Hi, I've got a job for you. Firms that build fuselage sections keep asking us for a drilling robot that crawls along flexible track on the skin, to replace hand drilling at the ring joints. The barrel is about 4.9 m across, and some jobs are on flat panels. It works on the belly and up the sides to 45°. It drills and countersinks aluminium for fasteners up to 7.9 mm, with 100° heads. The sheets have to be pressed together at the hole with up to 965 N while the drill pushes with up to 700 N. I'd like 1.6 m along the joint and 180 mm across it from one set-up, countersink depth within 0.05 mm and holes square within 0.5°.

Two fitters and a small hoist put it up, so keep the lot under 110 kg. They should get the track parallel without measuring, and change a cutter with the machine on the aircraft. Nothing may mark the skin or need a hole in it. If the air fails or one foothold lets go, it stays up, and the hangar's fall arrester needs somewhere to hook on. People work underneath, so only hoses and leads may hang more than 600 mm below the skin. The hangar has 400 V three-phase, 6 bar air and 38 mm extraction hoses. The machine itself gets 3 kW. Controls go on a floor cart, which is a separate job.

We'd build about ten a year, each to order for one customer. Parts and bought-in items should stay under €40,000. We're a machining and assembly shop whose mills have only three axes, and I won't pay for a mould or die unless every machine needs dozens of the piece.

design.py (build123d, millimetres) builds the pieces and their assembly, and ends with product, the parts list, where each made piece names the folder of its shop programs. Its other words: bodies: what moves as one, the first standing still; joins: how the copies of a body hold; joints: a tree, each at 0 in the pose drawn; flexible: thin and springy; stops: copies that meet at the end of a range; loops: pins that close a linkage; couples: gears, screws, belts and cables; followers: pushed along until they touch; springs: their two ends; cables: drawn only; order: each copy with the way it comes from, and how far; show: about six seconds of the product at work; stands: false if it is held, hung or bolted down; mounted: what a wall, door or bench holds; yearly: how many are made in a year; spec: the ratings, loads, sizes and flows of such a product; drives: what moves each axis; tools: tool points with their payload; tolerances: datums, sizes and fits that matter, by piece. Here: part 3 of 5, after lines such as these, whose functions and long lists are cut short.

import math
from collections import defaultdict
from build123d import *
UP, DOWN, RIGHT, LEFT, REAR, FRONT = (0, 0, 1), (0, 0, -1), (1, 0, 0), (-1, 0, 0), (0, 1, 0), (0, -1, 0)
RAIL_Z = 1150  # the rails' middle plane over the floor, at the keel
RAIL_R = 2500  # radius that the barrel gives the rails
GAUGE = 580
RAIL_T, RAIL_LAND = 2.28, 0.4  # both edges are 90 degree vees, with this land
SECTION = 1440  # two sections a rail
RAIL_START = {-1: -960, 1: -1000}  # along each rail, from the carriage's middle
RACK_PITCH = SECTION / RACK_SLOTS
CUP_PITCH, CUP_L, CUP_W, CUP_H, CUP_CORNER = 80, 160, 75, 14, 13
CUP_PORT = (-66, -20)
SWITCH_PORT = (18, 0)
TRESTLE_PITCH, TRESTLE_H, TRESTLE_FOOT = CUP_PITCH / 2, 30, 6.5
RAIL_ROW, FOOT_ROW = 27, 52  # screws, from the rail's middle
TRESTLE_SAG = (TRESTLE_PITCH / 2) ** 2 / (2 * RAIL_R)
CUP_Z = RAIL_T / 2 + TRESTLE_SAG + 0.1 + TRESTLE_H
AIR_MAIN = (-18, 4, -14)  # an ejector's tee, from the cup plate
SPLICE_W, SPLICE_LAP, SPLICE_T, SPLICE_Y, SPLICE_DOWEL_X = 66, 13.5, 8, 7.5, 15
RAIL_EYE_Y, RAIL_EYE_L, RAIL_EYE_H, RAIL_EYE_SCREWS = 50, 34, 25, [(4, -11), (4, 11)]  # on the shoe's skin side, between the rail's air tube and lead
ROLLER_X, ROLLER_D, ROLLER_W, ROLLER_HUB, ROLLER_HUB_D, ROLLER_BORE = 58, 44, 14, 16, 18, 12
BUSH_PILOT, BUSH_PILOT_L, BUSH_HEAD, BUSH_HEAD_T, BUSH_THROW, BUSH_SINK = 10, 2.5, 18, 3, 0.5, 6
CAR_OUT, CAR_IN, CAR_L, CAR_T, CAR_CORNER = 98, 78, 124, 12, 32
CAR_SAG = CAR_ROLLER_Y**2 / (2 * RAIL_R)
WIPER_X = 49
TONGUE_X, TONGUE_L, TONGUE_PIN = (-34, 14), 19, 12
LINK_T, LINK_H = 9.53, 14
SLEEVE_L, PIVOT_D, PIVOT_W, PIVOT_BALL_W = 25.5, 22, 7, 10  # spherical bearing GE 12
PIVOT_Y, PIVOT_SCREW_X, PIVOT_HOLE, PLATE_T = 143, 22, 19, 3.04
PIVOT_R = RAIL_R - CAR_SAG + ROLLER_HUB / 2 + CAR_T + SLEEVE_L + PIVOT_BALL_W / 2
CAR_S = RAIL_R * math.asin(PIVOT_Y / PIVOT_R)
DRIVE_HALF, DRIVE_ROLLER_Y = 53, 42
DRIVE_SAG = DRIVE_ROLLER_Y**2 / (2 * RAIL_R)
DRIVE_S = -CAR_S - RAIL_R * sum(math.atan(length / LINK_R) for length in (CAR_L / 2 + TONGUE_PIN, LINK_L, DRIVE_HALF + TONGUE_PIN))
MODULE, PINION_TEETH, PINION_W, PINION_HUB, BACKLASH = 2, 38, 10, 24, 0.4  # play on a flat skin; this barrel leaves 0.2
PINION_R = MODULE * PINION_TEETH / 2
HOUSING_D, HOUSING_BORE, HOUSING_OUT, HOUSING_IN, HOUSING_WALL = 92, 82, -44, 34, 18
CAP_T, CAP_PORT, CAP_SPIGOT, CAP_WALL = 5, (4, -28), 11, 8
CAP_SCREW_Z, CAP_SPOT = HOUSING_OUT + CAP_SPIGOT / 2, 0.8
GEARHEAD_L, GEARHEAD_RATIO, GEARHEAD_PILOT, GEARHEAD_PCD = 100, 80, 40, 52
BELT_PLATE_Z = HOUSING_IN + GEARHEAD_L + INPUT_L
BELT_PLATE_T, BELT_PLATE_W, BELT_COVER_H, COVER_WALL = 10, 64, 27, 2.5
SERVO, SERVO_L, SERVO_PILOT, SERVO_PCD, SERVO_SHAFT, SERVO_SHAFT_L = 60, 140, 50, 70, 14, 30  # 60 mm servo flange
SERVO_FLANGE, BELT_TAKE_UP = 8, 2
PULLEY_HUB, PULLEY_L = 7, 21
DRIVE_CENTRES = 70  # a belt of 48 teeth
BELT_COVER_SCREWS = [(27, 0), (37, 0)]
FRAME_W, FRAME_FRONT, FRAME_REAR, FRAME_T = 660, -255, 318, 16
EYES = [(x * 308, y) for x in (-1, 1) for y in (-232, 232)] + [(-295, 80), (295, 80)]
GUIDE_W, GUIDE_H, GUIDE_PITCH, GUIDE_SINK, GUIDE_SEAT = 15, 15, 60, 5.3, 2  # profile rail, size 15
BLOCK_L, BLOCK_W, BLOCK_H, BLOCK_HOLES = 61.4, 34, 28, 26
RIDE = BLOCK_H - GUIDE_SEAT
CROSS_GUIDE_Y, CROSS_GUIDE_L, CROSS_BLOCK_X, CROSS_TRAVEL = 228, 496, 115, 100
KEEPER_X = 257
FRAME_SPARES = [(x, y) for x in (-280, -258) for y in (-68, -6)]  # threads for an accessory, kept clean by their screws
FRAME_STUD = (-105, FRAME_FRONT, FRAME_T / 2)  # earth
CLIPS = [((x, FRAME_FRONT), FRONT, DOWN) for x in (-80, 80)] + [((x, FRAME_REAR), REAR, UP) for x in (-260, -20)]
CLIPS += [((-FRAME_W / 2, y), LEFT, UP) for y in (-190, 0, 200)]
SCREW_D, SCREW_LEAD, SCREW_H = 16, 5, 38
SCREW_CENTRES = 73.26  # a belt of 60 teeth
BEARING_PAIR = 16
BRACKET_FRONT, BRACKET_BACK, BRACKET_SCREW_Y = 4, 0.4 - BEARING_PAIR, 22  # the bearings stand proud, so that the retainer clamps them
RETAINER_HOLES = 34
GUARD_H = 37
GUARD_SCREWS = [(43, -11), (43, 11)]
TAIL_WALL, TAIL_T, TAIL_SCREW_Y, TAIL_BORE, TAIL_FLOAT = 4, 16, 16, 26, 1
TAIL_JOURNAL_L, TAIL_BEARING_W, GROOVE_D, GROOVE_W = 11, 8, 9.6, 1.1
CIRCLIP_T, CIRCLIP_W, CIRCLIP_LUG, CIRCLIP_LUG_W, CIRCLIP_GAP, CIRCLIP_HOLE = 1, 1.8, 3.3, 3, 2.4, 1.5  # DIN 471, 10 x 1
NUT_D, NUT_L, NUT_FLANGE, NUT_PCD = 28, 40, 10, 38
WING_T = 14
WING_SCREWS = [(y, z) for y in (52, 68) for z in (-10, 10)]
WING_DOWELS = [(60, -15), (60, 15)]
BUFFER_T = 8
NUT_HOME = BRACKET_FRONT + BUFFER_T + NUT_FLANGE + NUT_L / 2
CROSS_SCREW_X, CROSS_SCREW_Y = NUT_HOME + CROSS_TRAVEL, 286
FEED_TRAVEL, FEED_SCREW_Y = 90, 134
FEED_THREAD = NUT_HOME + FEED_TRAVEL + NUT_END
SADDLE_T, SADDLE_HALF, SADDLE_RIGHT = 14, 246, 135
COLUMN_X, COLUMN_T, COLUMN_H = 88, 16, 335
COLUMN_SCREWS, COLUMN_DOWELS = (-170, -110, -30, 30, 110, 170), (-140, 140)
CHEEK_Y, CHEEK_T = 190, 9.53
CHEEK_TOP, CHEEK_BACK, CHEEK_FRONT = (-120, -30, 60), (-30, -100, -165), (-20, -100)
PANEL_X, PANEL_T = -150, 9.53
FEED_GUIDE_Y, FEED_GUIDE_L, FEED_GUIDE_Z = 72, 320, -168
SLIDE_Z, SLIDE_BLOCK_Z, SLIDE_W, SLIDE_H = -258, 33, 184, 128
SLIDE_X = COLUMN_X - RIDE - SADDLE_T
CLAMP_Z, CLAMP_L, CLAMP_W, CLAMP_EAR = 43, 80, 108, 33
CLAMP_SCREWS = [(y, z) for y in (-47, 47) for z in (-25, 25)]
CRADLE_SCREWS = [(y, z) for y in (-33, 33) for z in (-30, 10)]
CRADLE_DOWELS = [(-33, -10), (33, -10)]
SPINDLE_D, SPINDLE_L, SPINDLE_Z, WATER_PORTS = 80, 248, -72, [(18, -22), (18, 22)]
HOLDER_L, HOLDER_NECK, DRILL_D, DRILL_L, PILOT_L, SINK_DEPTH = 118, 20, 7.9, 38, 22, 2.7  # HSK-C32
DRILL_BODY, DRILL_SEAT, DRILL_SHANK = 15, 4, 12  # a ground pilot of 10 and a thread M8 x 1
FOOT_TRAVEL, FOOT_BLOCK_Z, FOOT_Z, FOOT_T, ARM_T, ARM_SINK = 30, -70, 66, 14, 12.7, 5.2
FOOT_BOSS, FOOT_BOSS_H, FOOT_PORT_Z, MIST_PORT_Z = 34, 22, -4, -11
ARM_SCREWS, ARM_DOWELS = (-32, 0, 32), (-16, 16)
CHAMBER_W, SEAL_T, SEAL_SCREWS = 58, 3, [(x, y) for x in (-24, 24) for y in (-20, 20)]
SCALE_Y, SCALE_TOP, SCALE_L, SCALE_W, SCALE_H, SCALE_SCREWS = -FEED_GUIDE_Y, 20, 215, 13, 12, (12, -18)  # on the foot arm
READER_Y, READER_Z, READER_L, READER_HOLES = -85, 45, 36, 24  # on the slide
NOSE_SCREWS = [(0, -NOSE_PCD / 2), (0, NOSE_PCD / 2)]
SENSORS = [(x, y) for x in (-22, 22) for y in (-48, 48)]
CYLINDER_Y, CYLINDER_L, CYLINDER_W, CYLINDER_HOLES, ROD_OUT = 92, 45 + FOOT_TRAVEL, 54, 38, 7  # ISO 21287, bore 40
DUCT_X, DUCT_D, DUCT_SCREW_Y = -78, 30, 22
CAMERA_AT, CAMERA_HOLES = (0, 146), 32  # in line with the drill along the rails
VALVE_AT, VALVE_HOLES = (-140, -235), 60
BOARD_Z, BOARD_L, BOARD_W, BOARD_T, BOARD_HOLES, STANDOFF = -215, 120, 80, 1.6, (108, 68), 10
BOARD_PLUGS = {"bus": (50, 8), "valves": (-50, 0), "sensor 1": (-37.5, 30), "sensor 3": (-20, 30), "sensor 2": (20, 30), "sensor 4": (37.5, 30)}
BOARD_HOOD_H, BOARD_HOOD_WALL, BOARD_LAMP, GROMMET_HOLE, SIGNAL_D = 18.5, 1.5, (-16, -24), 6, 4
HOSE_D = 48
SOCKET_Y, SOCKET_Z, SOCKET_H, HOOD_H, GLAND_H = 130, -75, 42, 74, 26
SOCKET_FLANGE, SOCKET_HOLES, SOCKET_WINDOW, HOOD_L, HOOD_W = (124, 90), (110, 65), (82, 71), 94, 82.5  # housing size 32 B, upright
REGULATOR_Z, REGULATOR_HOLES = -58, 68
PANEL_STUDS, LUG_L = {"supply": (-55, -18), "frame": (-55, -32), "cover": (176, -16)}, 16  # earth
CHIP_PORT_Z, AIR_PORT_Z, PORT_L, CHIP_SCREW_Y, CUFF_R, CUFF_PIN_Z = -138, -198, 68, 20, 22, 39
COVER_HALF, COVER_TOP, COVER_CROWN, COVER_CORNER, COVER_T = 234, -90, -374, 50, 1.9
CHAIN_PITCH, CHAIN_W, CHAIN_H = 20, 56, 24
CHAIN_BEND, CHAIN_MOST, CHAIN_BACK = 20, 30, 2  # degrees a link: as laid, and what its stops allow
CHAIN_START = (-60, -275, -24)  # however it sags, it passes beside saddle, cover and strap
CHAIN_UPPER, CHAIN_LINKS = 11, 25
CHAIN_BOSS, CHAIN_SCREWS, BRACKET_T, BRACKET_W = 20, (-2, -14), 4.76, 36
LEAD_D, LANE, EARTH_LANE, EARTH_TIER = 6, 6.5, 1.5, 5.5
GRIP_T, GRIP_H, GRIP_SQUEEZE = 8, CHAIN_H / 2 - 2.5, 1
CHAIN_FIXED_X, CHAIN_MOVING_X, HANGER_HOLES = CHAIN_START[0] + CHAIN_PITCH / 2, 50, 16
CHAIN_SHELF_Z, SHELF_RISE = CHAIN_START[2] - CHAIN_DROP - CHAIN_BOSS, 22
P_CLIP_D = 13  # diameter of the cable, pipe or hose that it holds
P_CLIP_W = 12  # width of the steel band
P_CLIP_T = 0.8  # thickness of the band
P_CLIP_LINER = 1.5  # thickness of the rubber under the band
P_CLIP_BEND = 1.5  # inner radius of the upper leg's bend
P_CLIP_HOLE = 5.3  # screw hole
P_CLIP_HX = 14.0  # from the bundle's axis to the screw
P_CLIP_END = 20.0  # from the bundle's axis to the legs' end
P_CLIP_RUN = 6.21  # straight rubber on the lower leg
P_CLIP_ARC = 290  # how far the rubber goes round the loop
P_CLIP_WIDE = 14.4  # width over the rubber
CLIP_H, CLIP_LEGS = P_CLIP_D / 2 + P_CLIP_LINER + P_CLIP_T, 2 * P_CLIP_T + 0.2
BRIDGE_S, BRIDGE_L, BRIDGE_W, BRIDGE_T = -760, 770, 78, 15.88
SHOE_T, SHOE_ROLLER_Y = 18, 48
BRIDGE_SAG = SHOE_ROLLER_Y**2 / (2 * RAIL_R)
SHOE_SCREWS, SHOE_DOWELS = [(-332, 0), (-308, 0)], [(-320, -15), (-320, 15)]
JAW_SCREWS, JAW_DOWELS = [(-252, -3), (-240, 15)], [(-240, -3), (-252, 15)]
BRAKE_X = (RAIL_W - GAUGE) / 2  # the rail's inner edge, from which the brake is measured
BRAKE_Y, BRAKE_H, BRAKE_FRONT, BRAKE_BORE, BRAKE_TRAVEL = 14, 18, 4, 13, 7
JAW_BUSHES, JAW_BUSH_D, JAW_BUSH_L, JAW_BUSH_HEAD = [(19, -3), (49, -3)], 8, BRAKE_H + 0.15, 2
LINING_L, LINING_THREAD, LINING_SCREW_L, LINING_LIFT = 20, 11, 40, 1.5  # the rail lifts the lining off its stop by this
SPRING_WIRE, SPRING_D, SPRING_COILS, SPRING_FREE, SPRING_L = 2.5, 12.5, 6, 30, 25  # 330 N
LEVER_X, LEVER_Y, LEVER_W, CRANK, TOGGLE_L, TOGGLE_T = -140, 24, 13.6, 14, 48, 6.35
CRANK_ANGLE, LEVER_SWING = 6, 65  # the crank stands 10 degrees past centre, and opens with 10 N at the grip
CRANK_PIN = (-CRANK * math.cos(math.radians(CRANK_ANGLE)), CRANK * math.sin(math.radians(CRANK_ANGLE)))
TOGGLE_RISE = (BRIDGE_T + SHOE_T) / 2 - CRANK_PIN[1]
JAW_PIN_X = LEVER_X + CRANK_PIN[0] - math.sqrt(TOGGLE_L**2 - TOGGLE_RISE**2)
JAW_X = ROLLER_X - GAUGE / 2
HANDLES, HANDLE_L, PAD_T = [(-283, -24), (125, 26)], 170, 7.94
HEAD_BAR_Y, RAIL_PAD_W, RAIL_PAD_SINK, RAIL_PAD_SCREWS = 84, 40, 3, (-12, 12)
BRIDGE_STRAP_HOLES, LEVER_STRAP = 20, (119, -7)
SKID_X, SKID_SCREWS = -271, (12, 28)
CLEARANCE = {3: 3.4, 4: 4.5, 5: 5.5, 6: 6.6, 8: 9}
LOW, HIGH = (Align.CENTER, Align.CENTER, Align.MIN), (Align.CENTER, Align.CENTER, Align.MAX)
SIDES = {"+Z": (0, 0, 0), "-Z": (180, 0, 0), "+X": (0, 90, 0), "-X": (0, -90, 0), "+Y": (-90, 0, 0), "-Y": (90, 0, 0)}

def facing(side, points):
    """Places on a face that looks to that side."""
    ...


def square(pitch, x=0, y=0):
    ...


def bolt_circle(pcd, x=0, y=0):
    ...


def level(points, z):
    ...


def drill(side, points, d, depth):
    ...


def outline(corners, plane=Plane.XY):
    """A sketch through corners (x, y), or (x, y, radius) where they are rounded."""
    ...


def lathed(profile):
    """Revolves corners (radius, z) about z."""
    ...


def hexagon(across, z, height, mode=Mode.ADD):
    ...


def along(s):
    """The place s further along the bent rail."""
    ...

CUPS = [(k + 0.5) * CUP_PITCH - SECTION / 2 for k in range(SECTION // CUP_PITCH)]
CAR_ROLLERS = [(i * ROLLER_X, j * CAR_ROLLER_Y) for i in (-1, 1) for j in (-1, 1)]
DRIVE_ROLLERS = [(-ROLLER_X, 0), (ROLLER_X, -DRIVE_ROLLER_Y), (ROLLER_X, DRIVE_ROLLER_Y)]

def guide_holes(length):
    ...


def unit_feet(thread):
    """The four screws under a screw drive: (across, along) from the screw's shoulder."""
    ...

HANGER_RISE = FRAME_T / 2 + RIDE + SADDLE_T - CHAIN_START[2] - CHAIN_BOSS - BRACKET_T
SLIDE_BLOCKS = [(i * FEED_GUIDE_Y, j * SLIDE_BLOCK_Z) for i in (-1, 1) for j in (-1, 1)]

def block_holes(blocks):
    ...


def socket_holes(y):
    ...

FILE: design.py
def make_regulator():
    with BuildPart() as regulator:
        with BuildSketch():
            RectangleRounded(56, REGULATOR_HOLES + 12, 8)
        extrude(amount=-32)
        lathed([(0, 0), (26, 0), (26, 52), (22, 58), (0, 58)])
        with Locations((0, 0, 24)), PolarLocations(27, 12):
            Cylinder(2.5, 40, align=LOW, mode=Mode.SUBTRACT)
        drill("+Z", [(0, i * REGULATOR_HOLES / 2, 0) for i in (-1, 1)], 4, 9)
    return regulator.part


def make_socket():
    with BuildPart() as socket:
        with BuildSketch():
            RectangleRounded(*SOCKET_FLANGE, 5)
        extrude(amount=5)
        with BuildSketch():
            RectangleRounded(HOOD_L - 4, HOOD_W - 4, 9)
        extrude(amount=SOCKET_H)
        with BuildSketch(Plane.XY.offset(SOCKET_H)) as inserts:  # keyed by a cut corner
            Rectangle(HOOD_L - 18, HOOD_W - 18)
            chamfer(inserts.vertices()[0], 10)
        extrude(amount=10)
        with Locations((0, 0, SOCKET_H - 20)), GridLocations(0, HOOD_W - 2.5, 1, 2):  # the two locking levers
            Box(60, 5, 19, align=LOW)
        with GridLocations(*SOCKET_HOLES, 2, 2):
            Hole(CLEARANCE[5] / 2)
    return socket.part


def make_hood():
    with BuildPart() as hood:
        with BuildSketch():
            RectangleRounded(HOOD_L, HOOD_W, 7)
        extrude(amount=30)
        with BuildSketch(Plane.XY.offset(26)):  # the bead round its waist
            RectangleRounded(HOOD_L + 3, HOOD_W + 3, 8.5)
        extrude(amount=4)
        with BuildSketch(Plane.XY.offset(30)):
            RectangleRounded(HOOD_L - 3, HOOD_W - 3, 7)
        extrude(amount=HOOD_H - 30, taper=2)
        fillet(hood.edges().group_by(Axis.Z)[-1], 3)
        with Locations((0, 0, 12)), GridLocations(44, 0, 2, 1):  # pegs for the levers
            Cylinder(3.5, 90, rotation=(90, 0, 0))
        Box(HOOD_L - 17.8, HOOD_W - 17.8, 11, align=LOW, mode=Mode.SUBTRACT)
        drill("+Z", [(0, 0, HOOD_H)], 40, 14)
    return hood.part


def gland(thread, across, height, bore):
    with BuildPart() as part:
        hexagon(across, 0, 0.2 * height)
        hexagon(across, 0.35 * height, 0.4 * height)
        lathed([(0, -8), (thread / 2, -8), (thread / 2, 0.75 * height), (across / 2 - 0.2, 0.75 * height), (0.42 * across, height), (0, height)])
        Hole(bore / 2)
    return part.part


def make_stop_button():
    with BuildPart() as button:
        lathed([(0, 11), (9, 11), (9, 20), (20, 20, 1.5), (20, 39, 9.5), (0, 39)])
    return button.part


def make_stop_body():
    with BuildPart() as body:
        lathed([(0, -13), (11, -13), (11, 0), (14.75, 0), (14.75, 11, 1.2), (0, 11)])
    return body.part


def make_stop_contacts():
    with BuildPart() as contacts:
        with Locations((0, 0, -13)):
            Box(29.5, 29.5, 6, align=HIGH)
            with GridLocations(10, 0, 2, 1):
                Box(9.7, 38, 34, align=HIGH)
    return contacts.part


def make_earth_lug():
    with BuildPart() as lug:
        Cylinder(4.5, 1, align=LOW)
        with Locations((0, -LUG_L / 2)):
            Box(4, LUG_L, 1, align=LOW)
        with Locations(Location((0, -LUG_L, 2.5), SIDES["+Y"])):
            Cylinder(2.2, 8, align=LOW)
        Hole(4.3 / 2)
    return lug.part


def make_p_clip_band():
    r, b = P_CLIP_D / 2 + P_CLIP_LINER + P_CLIP_T / 2, P_CLIP_BEND + P_CLIP_T / 2  # to the middle of the band: the loop, the upper leg's bend
    zl, zu = r + P_CLIP_T / 2, 1.5 * P_CLIP_T + 0.2
    fall = math.asin((zl - zu - b) / (r + b))
    xb = (r + b) * math.cos(fall)
    deg = math.degrees(fall)
    with BuildPart() as band:
        with BuildLine(Plane.XZ) as path:
            Line((P_CLIP_END, P_CLIP_T / 2), (0, P_CLIP_T / 2))
            CenterArc((0, zl), r, -90, -270 - deg)
            CenterArc((xb, zu + b), b, 180 - deg, 90 + deg)
            Line((xb, zu), (P_CLIP_END, zu))
        with BuildSketch(Plane(origin=(P_CLIP_END, 0, P_CLIP_T / 2), x_dir=(0, 1, 0), z_dir=(-1, 0, 0))):
            Rectangle(P_CLIP_W, P_CLIP_T)
        sweep(path=path.line)
        with Locations((P_CLIP_HX, 0)):
            Cylinder(P_CLIP_HOLE / 2, 10, mode=Mode.SUBTRACT)
        fillet(band.edges().filter_by(Axis.Z).group_by(Axis.X)[-1], 0.4 * P_CLIP_W)  # the legs' rounded ends
    return band.part


def make_p_clip_liner():
    r = P_CLIP_D / 2 + P_CLIP_LINER  # the band's inside
    zl = r + P_CLIP_T
    with BuildPart() as liner:
        with BuildSketch(Plane.YZ) as channel:  # a channel that grips the band's edges
            with Locations((0, (P_CLIP_T + P_CLIP_LINER - 0.8) / 2)):
                Rectangle(P_CLIP_WIDE, P_CLIP_T + P_CLIP_LINER + 0.8)
            with Locations((0, P_CLIP_T / 2)):
                Rectangle(P_CLIP_W + 0.1, P_CLIP_T + 0.1, mode=Mode.SUBTRACT)
            with Locations((0, -0.5)):
                Rectangle(P_CLIP_W - 4, 1.2, mode=Mode.SUBTRACT)
        extrude(amount=P_CLIP_RUN)
        revolve(channel.sketch, axis=Axis((0, 0, zl), (0, 1, 0)), revolution_arc=P_CLIP_ARC)
        split(bisect_by=Plane.XY)  # the screw presses the lips flat on the face below
    return liner.part


def make_standoff():
    with BuildPart() as post:
        hexagon(5.5, 0, STANDOFF)
        Cylinder(1.5, 6, align=HIGH)
        drill("+Z", [(0, 0, STANDOFF)], 3, 6)
    return post.part


def make_grommet():
    r, lip = GROMMET_HOLE / 2, BOARD_HOOD_WALL
    with BuildPart() as grommet:
        lathed([(SIGNAL_D / 2, lip), (r + lip, lip, 0.6), (r + lip, 0), (r, 0), (r, -lip), (r + lip, -lip), (r + lip, -2 * lip, 0.6), (SIGNAL_D / 2, -2 * lip)])
    return grommet.part


def make_cable_tie():
    with BuildPart() as tie:  # drawn tight round two leads, whose jackets give
        with BuildSketch():
            SlotCenterToCenter(LANE, LEAD_D + 2, rotation=90)
            SlotCenterToCenter(LANE, LEAD_D - 0.4, rotation=90, mode=Mode.SUBTRACT)
        extrude(amount=1.8, both=True)
        with Locations((LEAD_D / 2 + 2.4, 0)):
            Box(4.6, 6.4, 6.2)
    return tie.part


def make_pendant():
    with BuildPart() as pendant:
        Box(60, 130, 36, align=LOW)
        fillet(pendant.edges(), 8)
        with Locations((0, -40, 36), (0, -8, 36)):  # jog keys
            Cylinder(10, 4, align=LOW)
        with Locations((30, 0, 18)):  # enabling switch
            Box(8, 50, 14)
    return pendant.part


def make_air_plug():
    with BuildPart() as plug:  # fits a 7.2 mm quick coupling; the sleeve shuts its rail's air off
        nipple = [(3.6, 0), (5, 0), (5, 5), (6, 6), (6, 9), (4.7, 10), (4.7, 13), (6, 14), (6, 20)]
        lathed([*nipple, (9, 20), (9, 28), (12, 28), (12, 48), (9, 48), (9, 68), (7, 70), (4, 70), (4, 52), (3.6, 52)])
    return plug.part


def chain_link(outer):
    """From its pin at the origin to the next; the side plates butt at both ends of the bend."""
    p, h, side = CHAIN_PITCH, CHAIN_H / 2, CHAIN_W / 2
    gap, relief = (0.1 + h * math.tan(math.radians(angle / 2)) for angle in (CHAIN_BACK, CHAIN_MOST + CHAIN_BACK))
    with BuildPart() as link:
        extrude(outline([(gap, h), (p - gap, h), (p - gap, 0), (p - relief, -h), (relief, -h), (gap, 0)], Plane.XZ.offset(-side)), 5, FRONT)
        drill("+Y", [(x, side - 2.3 * outer, 0) for x in (0, p)], 18.6, 2.7)
        with Locations(*facing("+Y", [(x, side if outer else side - 2.7, 0) for x in (0, p)])):
            Cylinder(9, 2.3, align=HIGH)
        with Locations(*facing("+Y", [(x, side, 0) for x in (0, p)])):
            Cylinder(3.1 if outer else 3, 3, align=HIGH, mode=Mode.SUBTRACT if outer else Mode.ADD)
        mirror(about=Plane.XZ)
        with Locations((p / 2, 0, h - 1.25), (p / 2, 0, 1.25 - h)):
            Box(8, CHAIN_W - 8, 2.5)
    return link.part


def make_chain_end():
    with BuildPart() as end:
        add(chain_link(True))
        with Locations((CHAIN_PITCH / 2, 0, CHAIN_BOSS)):
            Box(14, CHAIN_W, CHAIN_BOSS - CHAIN_H / 2, align=HIGH)
        drill("+Z", [(CHAIN_PITCH / 2, y, CHAIN_BOSS) for y in CHAIN_SCREWS], 4, 10.5)
    return end.part


# ================================================================ where the copies go, in the order of assembly
# Screws in metal go in with medium thread-locker, but for the earth studs, those of nose and end stops, and those in lock nuts; pipe threads go in with sealant.
PLACES, BODIES = defaultdict(list), defaultdict(list, track=[])
JOINS, JOINTS, COUPLES, LOOPS, STOPS, SPRINGS, FOLLOWERS, ORDER = [], [], [], [], [], [], [], []
KEEL = Pos(0, 0, RAIL_Z)
BARREL = {"at": [0, 0, RAIL_Z + RAIL_R], "axis": RIGHT}
FRAME = KEEL * Pos(0, 0, RAIL_R - math.sqrt(PIVOT_R**2 - PIVOT_Y**2) - PIVOT_W / 2)
HEAD = FRAME * Pos(0, 0, -RIDE - SADDLE_T)
SLIDE, FOOT, COVER = HEAD * Pos(0, 0, SLIDE_Z), HEAD * Pos(0, 0, FOOT_Z), HEAD * Pos(0, 0, COVER_CROWN)
CROSS_UNIT = FRAME * Location(Plane((CROSS_SCREW_X, CROSS_SCREW_Y, -SCREW_H), DOWN, LEFT))
FEED_UNIT = SLIDE * Location(Plane((COLUMN_X - SCREW_H, FEED_SCREW_Y, -NUT_HOME), LEFT, UP))
UNIT_SERVO = Pos(SCREW_CENTRES, 0, BRACKET_BACK + BELT_PLATE_T) * Rot(180, 0, 0)
DRIVE_AXIS = Location(Plane((0, 0, -PINION_R), DOWN, RIGHT))
BOARD = HEAD * Location(Plane((COLUMN_X + COLUMN_T + STANDOFF, 0, BOARD_Z), REAR, RIGHT))
MIST_ELBOW = FOOT * Location(Plane((0, CHAMBER_W / 2, MIST_PORT_Z), DOWN, REAR))
SPLICE_SEAT = Pos(0, 0, RAIL_T / 2 + 0.02)
SIDE_NAMES = {-1: "left", 1: "right"}
FLOOR_PLUGS = [Location((x, 1500, 45), (90, 0, 0)) for x in (-270, -380)]  # they go to the control cart
HOSE_BOW = (50, 950, HOSE_D / 2)  # the front hose's slack on the floor, which the carriage takes up toward its front stop
PENDANT = Pos(200, 1500, 0)
AIR_PLUGS, TRACK_PLUGS = ({side: Location((side * x, 1670, z), SIDES["+Y"]) for side in SIDE_NAMES} for x, z in ((565, 12), (595, 7.5)))


def spot(at, point=(0, 0, 0)):
    return [round(v, 4) for v in (at * Pos(*point)).position]


def toward(at, way):
    return [round(v, 6) for v in (at * Pos(*way)).position - at.position]


def on_rail(side, s):
    """On a rail's middle plane, with x toward the other rail."""
    return KEEL * Pos(side * GAUGE / 2, 0, 0) * along(s) * Rot(0, 0, 90 + 90 * side)


def drive_car(side):
    return on_rail(side, DRIVE_S) * Pos(0, 0, DRIVE_SAG / 2) * Rot(0, -math.degrees(DRIVE_SAG / (2 * ROLLER_X)), 0)


def copies(piece, body, places):
    names = []
    for place in places if isinstance(places, list) else [places]:
        PLACES[piece].append(place)
        names.append(f"{piece}-{len(PLACES[piece])}")
    BODIES[body] += names
    return names


def step(steps, names, way=None, travel=30, **more):
    steps.append({"put": names, **({"from": way, "travel": travel} if way else {}), **more})
    return names


def put(steps, piece, body, places, way=None, travel=30, **more):
    return step(steps, copies(piece, body, places), way, travel, **more)


def fasten(steps, piece, body, at, side, points, travel=30):
    """Copies that go in along their own axis, on a face of what stands at at."""
    places = [at * place for place in facing(side, points)]
    return put(steps, piece, body, places, toward(places[0], UP), travel)


def group(steps, name, inner, way=None, travel=30, **more):
    steps.append({"group": name, "steps": inner})
    step(steps, ["@" + name], way, travel, **more)


def join(names, others, how):
    JOINS.extend([name, other, how] for name in names for other in others)


def hinge(name, on, at, **more):
    JOINTS.append({"name": name, "type": "hinge", "on": on, "moves": name, "at": spot(at), "axis": toward(at, UP), **more})


def slide(name, on, moves, at, way, low, high):
    JOINTS.append({"name": name, "type": "slide", "on": on, "moves": moves, "at": spot(at), "axis": way, "range": [low, high]})


def fit_rail_end(steps, at, y, splice):
    """Two dowels hold the vees in line and the rack in pitch; the screws stand in the rows of the trestles' screws."""
    join(put(steps, "Pin 4x10", "track", [at * Pos(i * SPLICE_DOWEL_X, y, -RAIL_T / 2) for i in (-1, 1)], toward(at, DOWN)), splice, "press")
    fasten(steps, "Rail screw", "track", at, "-Z", [(i * RAIL_ROW, y, -RAIL_T / 2) for i in (-1, 1)])


def rail_end(side, out):
    """At a rail's front (-1) or rear end, with y pointing off the rail."""
    return on_rail(side, RAIL_START[side] + (1 + out) * SECTION) * Rot(0, 0, 90 + 90 * side * out)


def cup_plates(side):
    return [on_rail(side, RAIL_START[side] + (k + 0.5) * CUP_PITCH) * Pos(0, 0, CUP_Z) for k in range(2 * len(CUPS))]


def main_end(side):
    """The mouth of the tee that is farthest from the supply."""
    return cup_plates(side)[0] * Pos(*AIR_MAIN) * Rot(-90 * side, 0, 0) * Pos(0, 0, 7)


def fit_rail(steps, side):
    joint = on_rail(side, RAIL_START[side] + SECTION)
    splice = put(steps, "Splice", "track", joint * SPLICE_SEAT)
    for out in (-1, 1):
        put(steps, "Rail", "track", on_rail(side, RAIL_START[side] + (1 + out / 2) * SECTION), toward(joint, DOWN))
        fit_rail_end(steps, joint, -side * out * SPLICE_Y, splice)
        end = rail_end(side, out)
        fit_rail_end(steps, end, -SPLICE_Y, put(steps, "Rail shoe", "track", end * SPLICE_SEAT, toward(end, UP)))
        eye = end * SPLICE_SEAT * Pos(0, RAIL_EYE_Y, SPLICE_T)
        put(steps, "Rail eye", "track", eye, toward(end, UP))
        fasten(steps, "Button screw M4x8", "track", eye, "+Z", level(RAIL_EYE_SCREWS, PLATE_T))
    for plate in cup_plates(side):
        down, unit = toward(plate, DOWN), []
        join(put(unit, "Cup", "track", plate), put(unit, "Cup plate", "track", plate, down, 10), "glue")
        fasten(unit, "Vacuum switch", "track", plate, "-Z", [(*SWITCH_PORT, 0)])
        put(unit, "Trestle", "track", [plate * Pos(0, j * TRESTLE_PITCH / 2) * Rot(180, 0, 0) for j in (-1, 1)], down)
        fasten(unit, "Screw M4x12", "track", plate, "-Z", [(i * FOOT_ROW, j * TRESTLE_PITCH / 2, -TRESTLE_FOOT) for i in (-1, 1) for j in (-1, 1)], 15)
        fasten(unit, "Ejector", "track", plate, "-Z", [(*CUP_PORT, 0)], 35)
        group(steps, f"cup {len(PLACES['Cup'])}", unit, toward(plate, UP), 20)
        fasten(steps, "Rail screw", "track", plate, "-Z", [(i * RAIL_ROW, j * TRESTLE_PITCH / 2, TRESTLE_SAG - RAIL_T / 2 - CUP_Z) for i in (-1, 1) for j in (-1, 1)], 15)
    last = f"Ejector-{len(PLACES['Ejector']) - 2 * len(CUPS) + 1}"
    join(fasten(steps, "Pressure switch", "track", main_end(side), "+Z", [(0, 0, 0)], 45), [last], "press")  # its stem is pushed into the tee


def fit_rollers(steps, body, top, points, thickness=CAR_T):
    """Rollers on the plate whose skin side is top; the outer ones sit on eccentric bushes."""
    up = toward(top, UP)
    for x, y in points:
        throw, wheel = BUSH_THROW if x < 0 else 0, f"roller {len(PLACES['Roller']) + 1}"
        at = top * Pos(x, y - throw, ROLLER_HUB / 2)
        step(steps, copies("Roller hub", body, at) + copies("Roller", wheel, at), up)
        hinge(wheel, body, at)
        put(steps, "Eccentric bush" if throw else "Fixed bush", body, top * Pos(x, y - throw), up)
    fasten(steps, "Screw M6x20" if thickness == CAR_T else "Screw M6x25", body, top, "-Z", level(points, BUSH_SINK - thickness))


def fit_brake(steps, side, end, beam):
    """A toggle lever pushes the brake block along the jaw, and the block's spring presses the lining on the rail."""
    lever_body, link_body, block_body, lining_body = (f"{SIDE_NAMES[side]} {part}" for part in ("lever", "toggle", "brake", "lining"))
    at, toggle, brake = end * Pos(BRAKE_X, 0, SHOE_T), [], []
    pivot = end * Pos(LEVER_X, LEVER_Y, -BRIDGE_T / 2) * Rot(90, 0, 0)
    knee = end * Pos(JAW_PIN_X, LEVER_Y, SHOE_T / 2) * Rot(90, 0, 0)
    bore = at * Location((0, BRAKE_Y, BRAKE_H / 2), SIDES["+X"])

    lever = put(toggle, "Clamp lever", lever_body, pivot)
    put(toggle, "Toggle link", link_body, knee * Rot(0, 0, -math.degrees(math.asin(TOGGLE_RISE / TOGGLE_L))) * Pos(0, 0, -TOGGLE_T / 2), toward(end, UP))
    join(put(toggle, "Spring pin 5x12", lever_body, pivot * Pos(*CRANK_PIN, -6), toward(end, REAR)), lever, "press")
    group(steps, link_body, toggle, toward(end, DOWN), 50)
    join(put(steps, "Spring pin 6x30", "bridge", pivot * Pos(0, 0, LEVER_Y - BRIDGE_W / 2), toward(end, REAR), 35), beam, "press")
    if side < 0:
        join(put(steps, "Lever grip", lever_body, pivot * Location(Plane((65, -16, 0), REAR, RIGHT)), toward(end, RIGHT), 40), lever, "glue")

    block = put(brake, "Brake block", block_body, at)
    spring = put(brake, "Brake spring", block_body, bore * Pos(0, 0, LINING_L), toward(end, LEFT), 45)
    lining = put(brake, "Brake lining", lining_body, bore, toward(end, LEFT))
    screw = fasten(brake, "Shoulder screw 6x40", lining_body, bore, "+Z", [(0, 0, LINING_L)], 55)
    group(steps, block_body, brake, toward(end, UP), 40)
    fasten(steps, "Jaw bush", "bridge", at, "+Z", level(JAW_BUSHES, 0))
    fasten(steps, "Screw M5x30", "bridge", at, "+Z", level(JAW_BUSHES, JAW_BUSH_L + JAW_BUSH_HEAD), 35)
    join(put(steps, "Spring pin 5x20", block_body, knee * Pos(0, 0, -10), toward(end, REAR)), block, "press")

    hinge(lever_body, "bridge", pivot * Rot(180, 0, 0), range=[0, LEVER_SWING])
    slide(block_body, "bridge", block_body, at, toward(end, RIGHT), -1, BRAKE_TRAVEL + 1)
    hinge(link_body, block_body, knee, range=[-1, 20])
    slide(lining_body, block_body, lining_body, bore, toward(end, LEFT), -1, LINING_LIFT)
    LOOPS.append({"between": [link_body, lever_body], "at": spot(pivot, (*CRANK_PIN, 0)), "axis": toward(pivot, UP)})
    STOPS.extend([{"joint": lever_body, "at": 0, "between": lever + beam}, {"joint": lining_body, "at": LINING_LIFT, "between": screw + block}])
    SPRINGS.append({"copy": spring[0], "from": [lining_body, spot(bore, (0, 0, LINING_L))], "to": [block_body, spot(bore, (0, 0, LINING_L + SPRING_L))]})
    FOLLOWERS.append({"joint": lining_body, "between": [*lining, f"Rail-{side + 2}"], "toward": 1})


def fit_strap(steps, at, screw):
    fasten(steps, "Bridge strap", "bridge", at, "+Z", [(0, 0, 0)])
    fasten(steps, screw, "bridge", at, "+Z", [(0, j * BRIDGE_STRAP_HOLES / 2, PLATE_T) for j in (-1, 1)])

def fit_bridge(steps):
    # It is run on, and pushed along, with its levers open; they move only the brakes.
    shoes = KEEL * along(BRIDGE_S) * Pos(0, 0, BRIDGE_SAG - ROLLER_HUB / 2)
    beam_at, up, down = shoes * Pos(0, 0, -SHOE_T), toward(shoes, UP), toward(shoes, DOWN)
    beam = put(steps, "Bridge beam", "bridge", beam_at)
    for side in SIDE_NAMES:
        end = beam_at * Rot(0, 0, 90 + 90 * side)
        shoe_at, jaw_at = end * Pos(-GAUGE / 2, 0, SHOE_T), end * Pos(JAW_X, 0, SHOE_T)
        put(steps, "Bridge shoe" if side < 0 else "Bridge head", "bridge", shoe_at, up)
        put(steps, "Jaw", "bridge", jaw_at, up)
        join(put(steps, "Spring pin 5x30", "bridge", [end * Pos(x, y, -14) for x, y in SHOE_DOWELS + JAW_DOWELS], down, 35), beam, "press")
        fasten(steps, "Screw M6x25", "bridge", end, "-Z", level(SHOE_SCREWS + JAW_SCREWS, 6 - BRIDGE_T))
        fit_rollers(steps, "bridge", shoe_at, [(-ROLLER_X, j * SHOE_ROLLER_Y) for j in (-1, 1)], SHOE_T)
        fit_rollers(steps, "bridge", jaw_at, [(0, j * SHOE_ROLLER_Y) for j in (-1, 1)], SHOE_T)
        if side > 0:
            put(steps, "Rail pad", "bridge", shoe_at * Pos(0, -HEAD_BAR_Y - 5, -RAIL_PAD_SINK), up)
            fasten(steps, "Screw M3x16", "bridge", shoe_at, "-Z", [(x, -HEAD_BAR_Y, 5.5 - SHOE_T) for x in RAIL_PAD_SCREWS])
        fit_brake(steps, side, end, beam)
        cap = end * Location(Plane((-BRIDGE_L / 2, 0, -BRIDGE_T / 2), UP, LEFT))
        put(steps, "Bridge end", "bridge", cap, toward(end, LEFT))
        fit_strap(steps, cap * Pos(0, 0, PAD_T), "Screw M5x20")
    fit_strap(steps, beam_at * Location(Plane((*LEVER_STRAP, -BRIDGE_T), REAR, DOWN)), "Screw M5x12")
    put(steps, "Bridge skid", "bridge", shoes * Pos(SKID_X, 0), up)
    fasten(steps, "Screw M6x25", "bridge", beam_at, "-Z", [(SKID_X, y, 6 - BRIDGE_T) for y in SKID_SCREWS])
    feet = [(x + i * HANDLE_L / 2, y) for x, y in HANDLES for i in (-1, 1)]
    fasten(steps, "Handle pad", "bridge", beam_at, "-Z", level(feet, -BRIDGE_T))
    fasten(steps, "Handle", "bridge", beam_at, "-Z", level(HANDLES, -BRIDGE_T - PAD_T))
    fasten(steps, "Screw M6x35", "bridge", beam_at, "-Z", level(feet, -BRIDGE_T - PAD_T - 16), 60)


def fit_car(steps, at):
    top, face = at * Pos(0, 0, -ROLLER_HUB / 2), -CAR_T
    put(steps, "Car plate", "carriage", top)
    put(steps, "Edge wiper", "carriage", [top * Pos(i * WIPER_X, 0) for i in (-1, 1)], toward(at, UP))
    fasten(steps, "Screw M5x16", "carriage", top, "-Z", [(i * WIPER_X, 0, face + BUSH_SINK) for i in (-1, 1)])
    fit_rollers(steps, "carriage", top, CAR_ROLLERS)
    fasten(steps, "Pivot sleeve", "carriage", top, "-Z", [(0, 0, face)])


def fit_pulley(steps, piece, body, at, bore, way):
    wheel = put(steps, piece, body, at, way)
    fasten(steps, "Set screw", body, at, "+X", [(bore / 2 - 1 + 6, 0, PULLEY_HUB / 2)], 9)
    return wheel


def fit_servo(steps, body, rotor, at):
    """The servo behind its plate, with its pulley."""
    motor = step(steps, copies("Servo case", body, at) + copies("Servo rotor", rotor, at), path=[toward(at, (0, 0, -SERVO_SHAFT_L - 1)), toward(at, (SERVO + 20, 0, 0))])
    fasten(steps, "Screw M5x25", body, at, "-Z", level(bolt_circle(SERVO_PCD), -SERVO_FLANGE), SERVO_L)
    fasten(steps, "Lock nut M5", body, at, "+Z", level(bolt_circle(SERVO_PCD), BELT_PLATE_T))
    hinge(rotor, body, at)
    return motor, fit_pulley(steps, "Small pulley", rotor, at * Pos(0, 0, BELT_PLATE_T + 3), SERVO_SHAFT, toward(at, UP))


def fit_bearing(steps, size, fixed, turning, at, way):
    return step(steps, copies(f"Bearing {size} outer", fixed, at) + copies(f"Bearing {size} inner", turning, at), way, 45)


def fit_drive(steps, side):
    name, at = SIDE_NAMES[side], drive_car(side) * DRIVE_AXIS
    inboard, outboard = toward(at, UP), toward(at, DOWN)
    pinion_body, input_body, rotor_body = f"{name} pinion", f"{name} input", f"{name} rotor"
    to_slot = (RAIL_START[side] - DRIVE_S) % RACK_PITCH
    spun = at * Rot(0, 0, side * to_slot / RACK_PITCH * 360 / PINION_TEETH)
    gear, neck, plate = at * Pos(0, 0, HOUSING_IN), at * Pos(0, 0, HOUSING_IN + GEARHEAD_L), at * Pos(0, 0, BELT_PLATE_Z)

    output, sun = copies("Gearhead output", pinion_body, spun * Pos(0, 0, HOUSING_IN)), copies("Gearhead input", input_body, gear)
    step(steps, copies("Gearhead case", "carriage", gear) + output + sun)
    put(steps, "Pinion key", pinion_body, spun * Pos(SERVO_SHAFT / 2 - 3, 0, (PINION_HUB + 0.5 - PINION_W / 2) / 2), toward(spun, RIGHT))
    put(steps, "Pinion housing", "carriage", at, outboard, 60)
    fasten(steps, "Screw M5x25", "carriage", at, "-Z", level(bolt_circle(GEARHEAD_PCD), HOUSING_IN - HOUSING_WALL), 90)
    pinion = put(steps, "Pinion", pinion_body, spun, outboard, 70)
    fasten(steps, "End washer", pinion_body, at, "-Z", [(0, 0, -PINION_W / 2)], 50)
    fasten(steps, "Screw M5x12", pinion_body, at, "-Z", [(0, 0, -PINION_W / 2 - 2)], 60)

    shaft_steps = []
    shaft = put(shaft_steps, "Input shaft", input_body, neck)
    put(shaft_steps, "Key", input_body, neck * Pos(SERVO_SHAFT / 2 - 3, 0, -11), toward(at, RIGHT))
    group(steps, input_body, shaft_steps, inboard)
    housing = put(steps, "Input housing", "carriage", neck, inboard, 130)
    outer, inner = fit_bearing(steps, 6002, "carriage", input_body, plate * Pos(0, 0, -7), inboard)
    JOINS.extend([[outer, *housing, "press"], [inner, *shaft, "press"]])
    put(steps, "Belt plate", "carriage", plate, inboard, 40)
    fasten(steps, "Screw M5x90", "carriage", plate, "+Z", level(bolt_circle(SERVO_PCD), BELT_PLATE_T), 105)
    driven = fit_pulley(steps, "Small pulley", input_body, plate * Pos(0, 0, BELT_PLATE_T + 3), SERVO_SHAFT, inboard)
    motor, driver = fit_servo(steps, "carriage", rotor_body, plate * Pos(DRIVE_CENTRES, 0))
    band = put(steps, "Drive belt", "carriage", plate * Pos(0, 0, BELT_PLATE_T + 3 + (PULLEY_HUB + PULLEY_L) / 2), in_place="wound")
    put(steps, "Belt cover", "carriage", plate * Pos(0, 0, BELT_PLATE_T), inboard)
    fasten(steps, "Screw M4x35", "carriage", plate, "+Z", level(BELT_COVER_SCREWS, BELT_PLATE_T + BELT_COVER_H), 40)

    face = HOUSING_OUT - CAP_T
    put(steps, f"{name.capitalize()} housing cap", "carriage", at * Pos(0, 0, HOUSING_OUT), outboard)
    fasten(steps, "Button screw M4x12", "carriage", at, "+X", [(HOUSING_D / 2 - CAP_SPOT, 0, CAP_SCREW_Z)])
    for edge, j in (("-Y", -1), ("+Y", 1)):
        fasten(steps, "Set screw", "carriage", at, edge, [(0, j * (HOUSING_BORE / 2 - 0.1 + 6), CAP_SCREW_Z)], 9)
    fasten(steps, "Elbow M5", "carriage", at, "-Z", [(CAP_PORT[0], -side * CAP_PORT[1], face)])

    hinge(pinion_body, "carriage", gear)
    hinge(input_body, "carriage", plate)
    turns = 2 * math.pi * RAIL_R / RACK_PITCH / PINION_TEETH
    COUPLES.append({"follows": pinion_body, "drive": "travel", "ratio": -side * turns, "between": [*pinion, f"Rail-{side + 2}"]})
    COUPLES.append({"follows": input_body, "drive": pinion_body, "ratio": GEARHEAD_RATIO, "between": sun + output, "unit": True})
    COUPLES.append({"follows": rotor_body, "drive": input_body, "between": driver + driven, "belt": band[0]})
    return motor


def fit_drive_car(steps, side):
    name, top, inner = SIDE_NAMES[side], drive_car(side) * Pos(0, 0, -ROLLER_HUB / 2), []
    put(inner, f"{name.capitalize()} drive plate", "carriage", top)
    fit_rollers(inner, "carriage", top, DRIVE_ROLLERS)
    group(steps, f"{name} drive car", inner, FRONT)
    car = on_rail(side, -CAR_S) * Pos(0, side * (CAR_L / 2 + TONGUE_PIN), CAR_SAG - (ROLLER_HUB + CAR_T) / 2)
    drive = drive_car(side) * Pos(0, -side * (DRIVE_HALF + TONGUE_PIN), -(ROLLER_HUB + CAR_T) / 2)
    for x, way, face in zip(TONGUE_X, (-1, 1), ("-X", "+X")):
        first, second = (Vector(spot(pin, (x + way * (0.2 + LINK_T / 2), 0, 0))) for pin in (car, drive))
        out = toward(car, (way, 0, 0))
        run = Vector(0, (second - first).Y, (second - first).Z)
        put(steps, "Drive link", "carriage", Location(Plane((first + second) / 2, run, out)) * Pos(0, 0, -LINK_T / 2), out, 15)
        for pin in (car, drive):
            fasten(steps, "Shoulder screw 6x10", "carriage", pin, face, [(x, 0, 0)], 22)


def fit_screw_drive(steps, name, body, carried, at, thread, nut_z):
    """Ball screw with bearings, buffers, servo, belt and guard, built on the bench."""
    turning, rotor, title = f"{name} screw", f"{name} rotor", name.capitalize()
    ahead, back, inner = toward(at, UP), toward(at, DOWN), []
    bracket = put(steps, "Screw bracket", body, at)
    for z in (-BEARING_PAIR / 2, -BEARING_PAIR):
        fit_bearing(steps, 7001, body, turning, at * Pos(0, 0, z), back)
    near = put(steps, "Buffer ring", body, at * Pos(0, 0, BRACKET_FRONT), ahead)
    join(near, bracket, "glue")
    screw, ball_nut = step(inner, copies(f"{title} screw", turning, at) + copies(f"{title} nut", carried, at * Pos(0, 0, nut_z - NUT_L / 2)))
    put(inner, "Nut housing", carried, at * Pos(0, 0, nut_z), ahead, thread)
    fasten(inner, "Screw M5x20", carried, at, "-Z", level(bolt_circle(NUT_PCD), nut_z - NUT_L / 2 - NUT_FLANGE))
    group(steps, turning, inner, ahead, 70)
    fasten(steps, "Shaft nut", turning, at, "-Z", [(0, 0, -BEARING_PAIR)], 40)
    fasten(steps, "Bearing retainer", body, at, "-Z", [(0, 0, -BEARING_PAIR)], 40)
    fasten(steps, "Screw M4x12", body, at, "-Z", level(square(RETAINER_HOLES), -BEARING_PAIR - PLATE_T))
    tail = []
    block = put(tail, "Tail block", body, at * Pos(0, 0, thread))
    far = put(tail, "Buffer ring", body, at * Pos(0, 0, thread - TAIL_WALL - BUFFER_T), back)
    join(far, block, "glue")
    _, inner_ring = fit_bearing(tail, 6000, body, turning, at * Pos(0, 0, thread), ahead)
    join([inner_ring], [screw], "press")
    group(steps, f"{name} tail", tail, ahead)
    join(put(steps, "Circlip", turning, at * Pos(0, 0, thread + TAIL_BEARING_W + GROOVE_W - CIRCLIP_T), ahead), [screw], "snap")
    driven = fit_pulley(steps, "Large pulley", turning, at * Pos(0, 0, -26 - PULLEY_L), 10, back)
    motor, driver = fit_servo(steps, body, rotor, at * UNIT_SERVO)
    band = put(steps, "Screw belt", body, at * Pos(0, 0, -26 - (PULLEY_L - PULLEY_HUB) / 2), in_place="wound")
    fasten(steps, "Belt guard", body, at, "-Z", [(0, 0, BRACKET_BACK)], 40)
    fasten(steps, "Screw M4x45", body, at, "-Z", level(GUARD_SCREWS, BRACKET_BACK - GUARD_H), 50)
    hinge(turning, body, at)
    COUPLES.append({"follows": turning, "drive": name, "ratio": (1 if name == "cross" else -1) * 360 / SCREW_LEAD, "between": [screw, ball_nut], "unit": True})
    COUPLES.append({"follows": rotor, "drive": turning, "between": driver + driven, "belt": band[0]})
    return motor, [ball_nut, *near], [ball_nut, *far]


def fit_frame(steps):
    put(steps, "Frame", "carriage", FRAME)
    for side in SIDE_NAMES:
        for end in (-1, 1):
            x, y = side * GAUGE / 2, end * PIVOT_Y
            car, inner = on_rail(side, end * CAR_S), []
            ball = car * Pos(0, 0, RAIL_R - PIVOT_R)
            slider = put(steps, "Pivot slider", "carriage", FRAME * Pos(x, y), DOWN) if side > 0 else []
            race, _ = step(steps, copies("Pivot ring", "carriage", FRAME * Pos(x, y, PIVOT_W / 2)) + copies("Pivot ball", "carriage", ball), DOWN)
            join([race], slider, "press")
            fasten(steps, "Pivot retainer", "carriage", FRAME, "-Z", [(x, y, 0)])
            fasten(steps, "Screw M4x12", "carriage", FRAME, "-Z", [(x + i * PIVOT_SCREW_X, y, -PLATE_T) for i in (-1, 1)])
            fit_car(inner, car * Pos(0, 0, CAR_SAG))
            group(steps, f"car {len(PLACES['Car plate'])}", inner, toward(car, UP))
            fasten(steps, "Pivot washer", "carriage", ball, "-Z", [(0, 0, -PIVOT_BALL_W / 2)])
            fasten(steps, "Screw M8x50", "carriage", ball, "-Z", [(0, 0, -PIVOT_BALL_W / 2 - 3)], 55)
    for y in (-CROSS_GUIDE_Y, CROSS_GUIDE_Y):
        fit_guide(steps, "Cross guide", "carriage", FRAME * Pos(0, y, GUIDE_SEAT) * Rot(180, 0, 0), [("head", -CROSS_BLOCK_X), ("head", CROSS_BLOCK_X)])
        fasten(steps, "Guide keeper", "carriage", FRAME, "-Z", [(i * KEEPER_X, y, GUIDE_SEAT) for i in (-1, 1)])
        fasten(steps, "Screw M6x30", "carriage", FRAME, "-Z", [(i * KEEPER_X, y, GUIDE_SEAT - 18) for i in (-1, 1)], 35)
    fasten(steps, "Eye bolt", "carriage", FRAME, "-Z", level(EYES, 0))
    fasten(steps, "Button screw M4x8", "carriage", FRAME, "-Z", level(FRAME_SPARES, 0))
    fasten(steps, "Earth lug", "carriage", FRAME, "-Y", [FRAME_STUD])
    fasten(steps, "Screw M4x10", "carriage", FRAME * Pos(0, -1), "-Y", [FRAME_STUD])
    for (x, y), out, legs in CLIPS:
        at = FRAME * Location(Plane((x, y, FRAME_T / 2), legs, out))
        step(steps, [copies(f"P-clip {part}", "carriage", at * Pos(-P_CLIP_HX, 0))[0] for part in ("band", "liner")], out)
        fasten(steps, "Rail screw", "carriage", at, "+Z", [(0, 0, CLIP_LEGS)])


def fit_guide(steps, piece, body, at, blocks):
    length = CROSS_GUIDE_L if body == "carriage" else FEED_GUIDE_L
    put(steps, piece, body, at, toward(at, UP))
    fasten(steps, "Screw M4x20", body, at, "+Z", [(x, 0, GUIDE_H - GUIDE_SINK) for x in guide_holes(length)])
    for carried, x in sorted(blocks, key=lambda block: block[1]):  # they run on over the rail's end
        put(steps, f"{piece} block", carried, at * Pos(x, 0), path=[toward(at, (length / 2 - x + BLOCK_L / 2 + 2, 0, 0)), toward(at, (0, 0, 30))])


def fit_column(steps):
    column = put(steps, "Column", "head", HEAD * Pos(COLUMN_X, 0))
    join(put(steps, "Pin 5x30", "head", [HEAD * Pos(COLUMN_X + COLUMN_T / 2, y, -16.5) for y in COLUMN_DOWELS], UP), column, "press")
    blocks = [("foot", FOOT_BLOCK_Z - FEED_GUIDE_Z)] + [("slide", SLIDE_Z + j * SLIDE_BLOCK_Z - FEED_GUIDE_Z) for j in (-1, 1)]
    for y in (-FEED_GUIDE_Y, FEED_GUIDE_Y):
        fit_guide(steps, "Feed guide", "head", HEAD * Location(Plane((COLUMN_X + GUIDE_SEAT, y, FEED_GUIDE_Z), UP, LEFT)), blocks)
    arm = HEAD * Pos(COLUMN_X - RIDE, 0, FOOT_BLOCK_Z)
    foot_arm = put(steps, "Foot arm", "foot", arm, LEFT)
    fasten(steps, "Screw M4x12", "foot", arm, "-X", [(ARM_SINK - ARM_T, *hole) for hole in block_holes([(-FEED_GUIDE_Y, 0), (FEED_GUIDE_Y, 0)])])
    join(fasten(steps, "Pin 5x20", "foot", FOOT, "+Z", [(COLUMN_X - RIDE - ARM_T / 2, y, -10) for y in ARM_DOWELS]), foot_arm, "press")

    clamp, nose, quill = SLIDE * Pos(0, 0, CLAMP_Z), HEAD * Pos(0, 0, SPINDLE_Z), []
    plate = put(quill, "Slide", "slide", SLIDE * Pos(SLIDE_X, 0))
    dowels = [(y, CLAMP_Z + z) for y, z in CRADLE_DOWELS] + [(FEED_SCREW_Y - y, z) for y, z in WING_DOWELS]
    join(fasten(quill, "Pin 5x20", "slide", SLIDE, "-X", [(SLIDE_X + 10, y, z) for y, z in dowels]), plate, "press")
    cradle = put(quill, "Spindle cradle", "slide", clamp, LEFT)
    fasten(quill, "Screw M6x25", "slide", clamp, "+X", [(SLIDE_X + SADDLE_T, y, z) for y, z in CRADLE_SCREWS])
    case, rotor = step(quill, copies("Spindle case", "slide", nose) + copies("Spindle rotor", "spindle", nose), LEFT, 60)
    join([case], cradle + put(quill, "Spindle cap", "slide", clamp, LEFT, 60), "clamp")
    fasten(quill, "Screw M6x45", "slide", clamp, "-X", [(-CLAMP_EAR, y, z) for y, z in CLAMP_SCREWS], 50)
    holder = put(quill, "Tool holder", "spindle", nose, UP)
    join(holder, [rotor], "press")  # a clamping set in the spindle draws the hollow taper in, and a key lets it go
    put(quill, "Drill", "spindle", nose * Pos(0, 0, HOLDER_L), UP, DRILL_SHANK + 1)
    put(quill, "Elbow G18", "slide", [nose * Location(Plane((x, y, -SPINDLE_L), LEFT, DOWN)) for x, y in WATER_PORTS], DOWN)
    group(steps, "quill", quill, LEFT)
    fasten(steps, "Screw M4x12", "slide", SLIDE, "-X", [(SLIDE_X + 6.5, *hole) for hole in block_holes(SLIDE_BLOCKS)])
    gauge, reader = arm * Pos(-ARM_T, SCALE_Y), SLIDE * Pos(SLIDE_X, READER_Y, READER_Z)
    step(steps, copies("Depth scale", "foot", gauge) + copies("Depth reader", "slide", reader), LEFT)
    fasten(steps, "Screw M4x20", "foot", gauge, "-X", [(-SCALE_H, 0, z) for z in SCALE_SCREWS])
    fasten(steps, "Screw M4x20", "slide", reader, "-X", [(-SCALE_H, 0, i * READER_HOLES / 2) for i in (-1, 1)])
    hinge("spindle", "slide", nose)

    unit = []
    motor, near, far = fit_screw_drive(unit, "feed", "head", "slide", FEED_UNIT, FEED_THREAD, NUT_HOME)
    STOPS.extend([{"joint": "feed", "at": 0, "between": near}, {"joint": "feed", "at": FEED_TRAVEL, "between": far}])
    group(steps, "feed drive", unit, LEFT, 60)
    fasten(steps, "Screw M6x25", "head", FEED_UNIT, "-X", [(-SCREW_H - COLUMN_T, y, z) for y, z in unit_feet(FEED_THREAD)])
    fasten(steps, "Screw M5x25", "slide", SLIDE, "-X", [(SLIDE_X - WING_T, FEED_SCREW_Y - y, z) for y, z in WING_SCREWS])
    fasten(steps, "Valve block", "head", HEAD, "-X", [(COLUMN_X, *VALVE_AT)])
    fasten(steps, "Screw M4x25", "head", HEAD, "-X", [(COLUMN_X - 16, VALVE_AT[0], VALVE_AT[1] + i * VALVE_HOLES / 2) for i in (-1, 1)])
    corners = [(i * BOARD_HOLES[0] / 2, j * BOARD_HOLES[1] / 2) for i in (-1, 1) for j in (-1, 1)]
    fasten(steps, "Standoff", "head", BOARD, "+Z", level(corners, -STANDOFF))
    put(steps, "IO board", "head", BOARD, RIGHT)
    hood = []
    put(hood, "Board hood", "head", BOARD * Pos(0, 0, BOARD_T))
    fasten(hood, "Grommet", "head", BOARD, "+Z", level(BOARD_PLUGS.values(), BOARD_T + BOARD_HOOD_H), 5)
    group(steps, "board hood", hood, RIGHT, 35)
    fasten(steps, "Screw M3x25", "head", BOARD, "+Z", level(corners, BOARD_T + BOARD_HOOD_H))
    return motor


def fit_foot(steps):
    inner = []
    put(inner, "Foot plate", "foot", FOOT)
    put(inner, "Nose", "foot", FOOT * Pos(0, 0, FOOT_T), UP)
    fasten(inner, "Screw M4x12", "foot", FOOT, "+Z", level(NOSE_SCREWS, FOOT_T + 5))
    fasten(inner, "Chip seal", "foot", FOOT, "-Z", [(0, 0, -FOOT_BOSS_H)])
    fasten(inner, "Button screw M4x12", "foot", FOOT, "-Z", level(SEAL_SCREWS, -FOOT_BOSS_H - SEAL_T))
    put(inner, "Elbow M5", "foot", MIST_ELBOW, REAR)
    put(inner, "Chip tube", "foot", FOOT * Pos(-FOOT_BOSS, 0, FOOT_PORT_Z), LEFT)
    fasten(inner, "Screw M4x12", "foot", FOOT, "-X", [(-FOOT_BOSS - 5, j * DUCT_SCREW_Y, FOOT_PORT_Z) for j in (-1, 1)])
    fasten(inner, "Distance sensor", "foot", FOOT, "+Z", level(SENSORS, 0), 50)
    fasten(inner, "Sensor nut", "foot", FOOT, "+Z", level(SENSORS, FOOT_T))
    group(steps, "foot", inner, UP, 150)
    arm = [(COLUMN_X - RIDE - ARM_T / 2, y) for y in ARM_SCREWS]
    fasten(steps, "Screw M6x25", "foot", FOOT, "+Z", level([(0, -CYLINDER_Y), (0, CYLINDER_Y), *arm], FOOT_T))


def fit_panel(steps):
    at, face = HEAD * Pos(PANEL_X, 0), -PANEL_T
    put(steps, "Connector panel", "head", at)
    for y in (-SOCKET_Y, SOCKET_Y):
        fasten(steps, "Socket", "head", at, "-X", [(face, y, SOCKET_Z)])
        fasten(steps, "Screw M5x12", "head", at, "-X", [(face - 5, *hole) for hole in socket_holes(y)])
    fasten(steps, "Earth lug", "head", at, "+X", [(0, *stud) for stud in PANEL_STUDS.values()])
    fasten(steps, "Screw M4x10", "head", at, "+X", [(1, *stud) for stud in PANEL_STUDS.values()])
    put(steps, "Regulator", "head", at * Location((0, 0, REGULATOR_Z), SIDES["-X"]), RIGHT, 60)
    fasten(steps, "Screw M4x16", "head", at, "-X", [(face, j * REGULATOR_HOLES / 2, REGULATOR_Z) for j in (-1, 1)])
    fasten(steps, "Air coupling", "head", at, "-X", [(face, 0, AIR_PORT_Z)])
    put(steps, "Elbow G18", "head", at * Location(Plane((face + 13, 0, AIR_PORT_Z), FRONT, RIGHT)), RIGHT)
    coupling = fasten(steps, "Chip coupling", "head", at, "-X", [(face, 0, CHIP_PORT_Z)])
    for side, j in (("-Z", -1), ("+Z", 1)):
        join(fasten(steps, "Pin 4x10", "head", at, side, [(face - CUFF_PIN_Z, 0, CHIP_PORT_Z + j * (CUFF_R - 4))], 6), coupling, "press")
    put(steps, "Chip duct", "head", at * Pos(0, 0, CHIP_PORT_Z), RIGHT)
    fasten(steps, "Screw M4x20", "head", at, "+X", [(4, j * CHIP_SCREW_Y, CHIP_PORT_Z) for j in (-1, 1)])


def fit_head(steps):
    saddle = put(steps, "Saddle", "head", HEAD)
    join(fasten(steps, "Pin 5x20", "head", HEAD, "-Z", [(z, CROSS_SCREW_Y - y, 10) for y, z in WING_DOWELS]), saddle, "press")
    for y in (-CYLINDER_Y, CYLINDER_Y):
        at, inner = HEAD * Pos(0, y) * Rot(0, 0, 90), []
        step(inner, copies("Cylinder body", "head", at) + copies("Cylinder rod", "foot", at))
        for z in (-8.2, 8.2 - CYLINDER_L):
            put(inner, "Elbow G18", "head", HEAD * Location(Plane((-CYLINDER_W / 2, y, z), FRONT, LEFT)), LEFT)
        put(inner, "Push rod", "foot", HEAD * Pos(0, y, ROD_OUT), UP)
        group(steps, f"cylinder {len(PLACES['Push rod'])}", inner, DOWN, 70)
        fasten(steps, "Screw M6x25", "head", HEAD, "+Z", level(square(CYLINDER_HOLES, 0, y), SADDLE_T))
    put(steps, "Camera", "head", HEAD * Pos(*CAMERA_AT), DOWN, 40)
    fasten(steps, "Screw M4x20", "head", HEAD, "+Z", level(square(CAMERA_HOLES, *CAMERA_AT), SADDLE_T))
    inner = []
    motor = fit_column(inner)
    group(steps, "column", inner, DOWN, 140)
    fasten(steps, "Screw M6x25", "head", HEAD, "+Z", [(COLUMN_X + COLUMN_T / 2, y, SADDLE_T) for y in COLUMN_SCREWS])
    fit_foot(steps)
    put(steps, "Cheek", "head", [HEAD * Pos(0, j * CHEEK_Y) for j in (-1, 1)], DOWN)
    fasten(steps, "Screw M5x25", "head", HEAD, "+Z", [(x, j * CHEEK_Y, SADDLE_T) for x in CHEEK_TOP for j in (-1, 1)])
    fasten(steps, "Screw M5x25", "head", HEAD, "+X", [(COLUMN_X + COLUMN_T, j * CHEEK_Y, z) for z in CHEEK_BACK for j in (-1, 1)])
    inner = []
    fit_panel(inner)
    group(steps, "panel", inner, DOWN, 130)
    fasten(steps, "Screw M5x20", "head", HEAD, "-X", [(PANEL_X - PANEL_T, j * CHEEK_Y, z) for z in CHEEK_FRONT for j in (-1, 1)])
    return motor


def chain_bend(k, rolled=0):
    """The bend before link k, once the loop has rolled on by so many links."""
    return CHAIN_BEND if 0 <= k - CHAIN_UPPER - rolled < 180 // CHAIN_BEND else 0


def chain_places():
    at, places = HEAD * Pos(*CHAIN_START), []
    for k in range(CHAIN_LINKS):
        places.append(at * Rot(0, chain_bend(k), 0))
        at = places[-1] * Pos(CHAIN_PITCH, 0)
    return places


CHAIN = chain_places()
CHAIN_BODIES = ["carriage", *[f"chain {k}" for k in range(1, CHAIN_LINKS - 1)], "head"]


def fit_chain(steps):
    shelf = HEAD * Pos(CHAIN_MOVING_X, -CHEEK_Y - CHEEK_T / 2, CHAIN_SHELF_Z)
    hanger = HEAD * Pos(CHAIN_FIXED_X, FRAME_FRONT, CHAIN_START[2] + CHAIN_BOSS + BRACKET_T)
    put(steps, "Chain shelf", "head", shelf, FRONT)
    fasten(steps, "Screw M4x12", "head", shelf, "-Y", [(i * HANGER_HOLES / 2, -BRACKET_T, SHELF_RISE) for i in (-1, 1)])
    put(steps, "Chain hanger", "carriage", hanger, FRONT)
    fasten(steps, "Screw M4x12", "carriage", hanger, "-Y", [(i * HANGER_HOLES / 2, -BRACKET_T, HANGER_RISE) for i in (-1, 1)])
    kinds = ["Chain end", *["Inner chain link" if k % 2 else "Outer chain link" for k in range(1, CHAIN_LINKS - 1)], "Chain end"]
    links = step(steps, [copies(*link)[0] for link in zip(kinds, CHAIN_BODIES, CHAIN)], FRONT, 70)
    for k in (0, -1):
        fasten(steps, "Screw M4x14", CHAIN_BODIES[k], CHAIN[k], "+Z", [(CHAIN_PITCH / 2, y, CHAIN_BOSS + BRACKET_T) for y in CHAIN_SCREWS], 16)
        pads = [CHAIN[k] * Location(Plane(((CHAIN_PITCH - way * GRIP_T) / 2, 0, 0), REAR, (way, 0, 0))) for way in (-1, 1)]
        join(put(steps, "Cable clamp", CHAIN_BODIES[k], pads, LEFT), [links[k]], "glue")
    for k in range(1, CHAIN_LINKS - 1):
        hinge(CHAIN_BODIES[k], CHAIN_BODIES[k - 1], CHAIN[k] * Rot(-90, 0, 0), range=[-CHAIN_BACK - chain_bend(k), CHAIN_MOST - chain_bend(k)], limp=True)
    LOOPS.append({"between": CHAIN_BODIES[-2:], "at": spot(CHAIN[-1]), "axis": REAR})
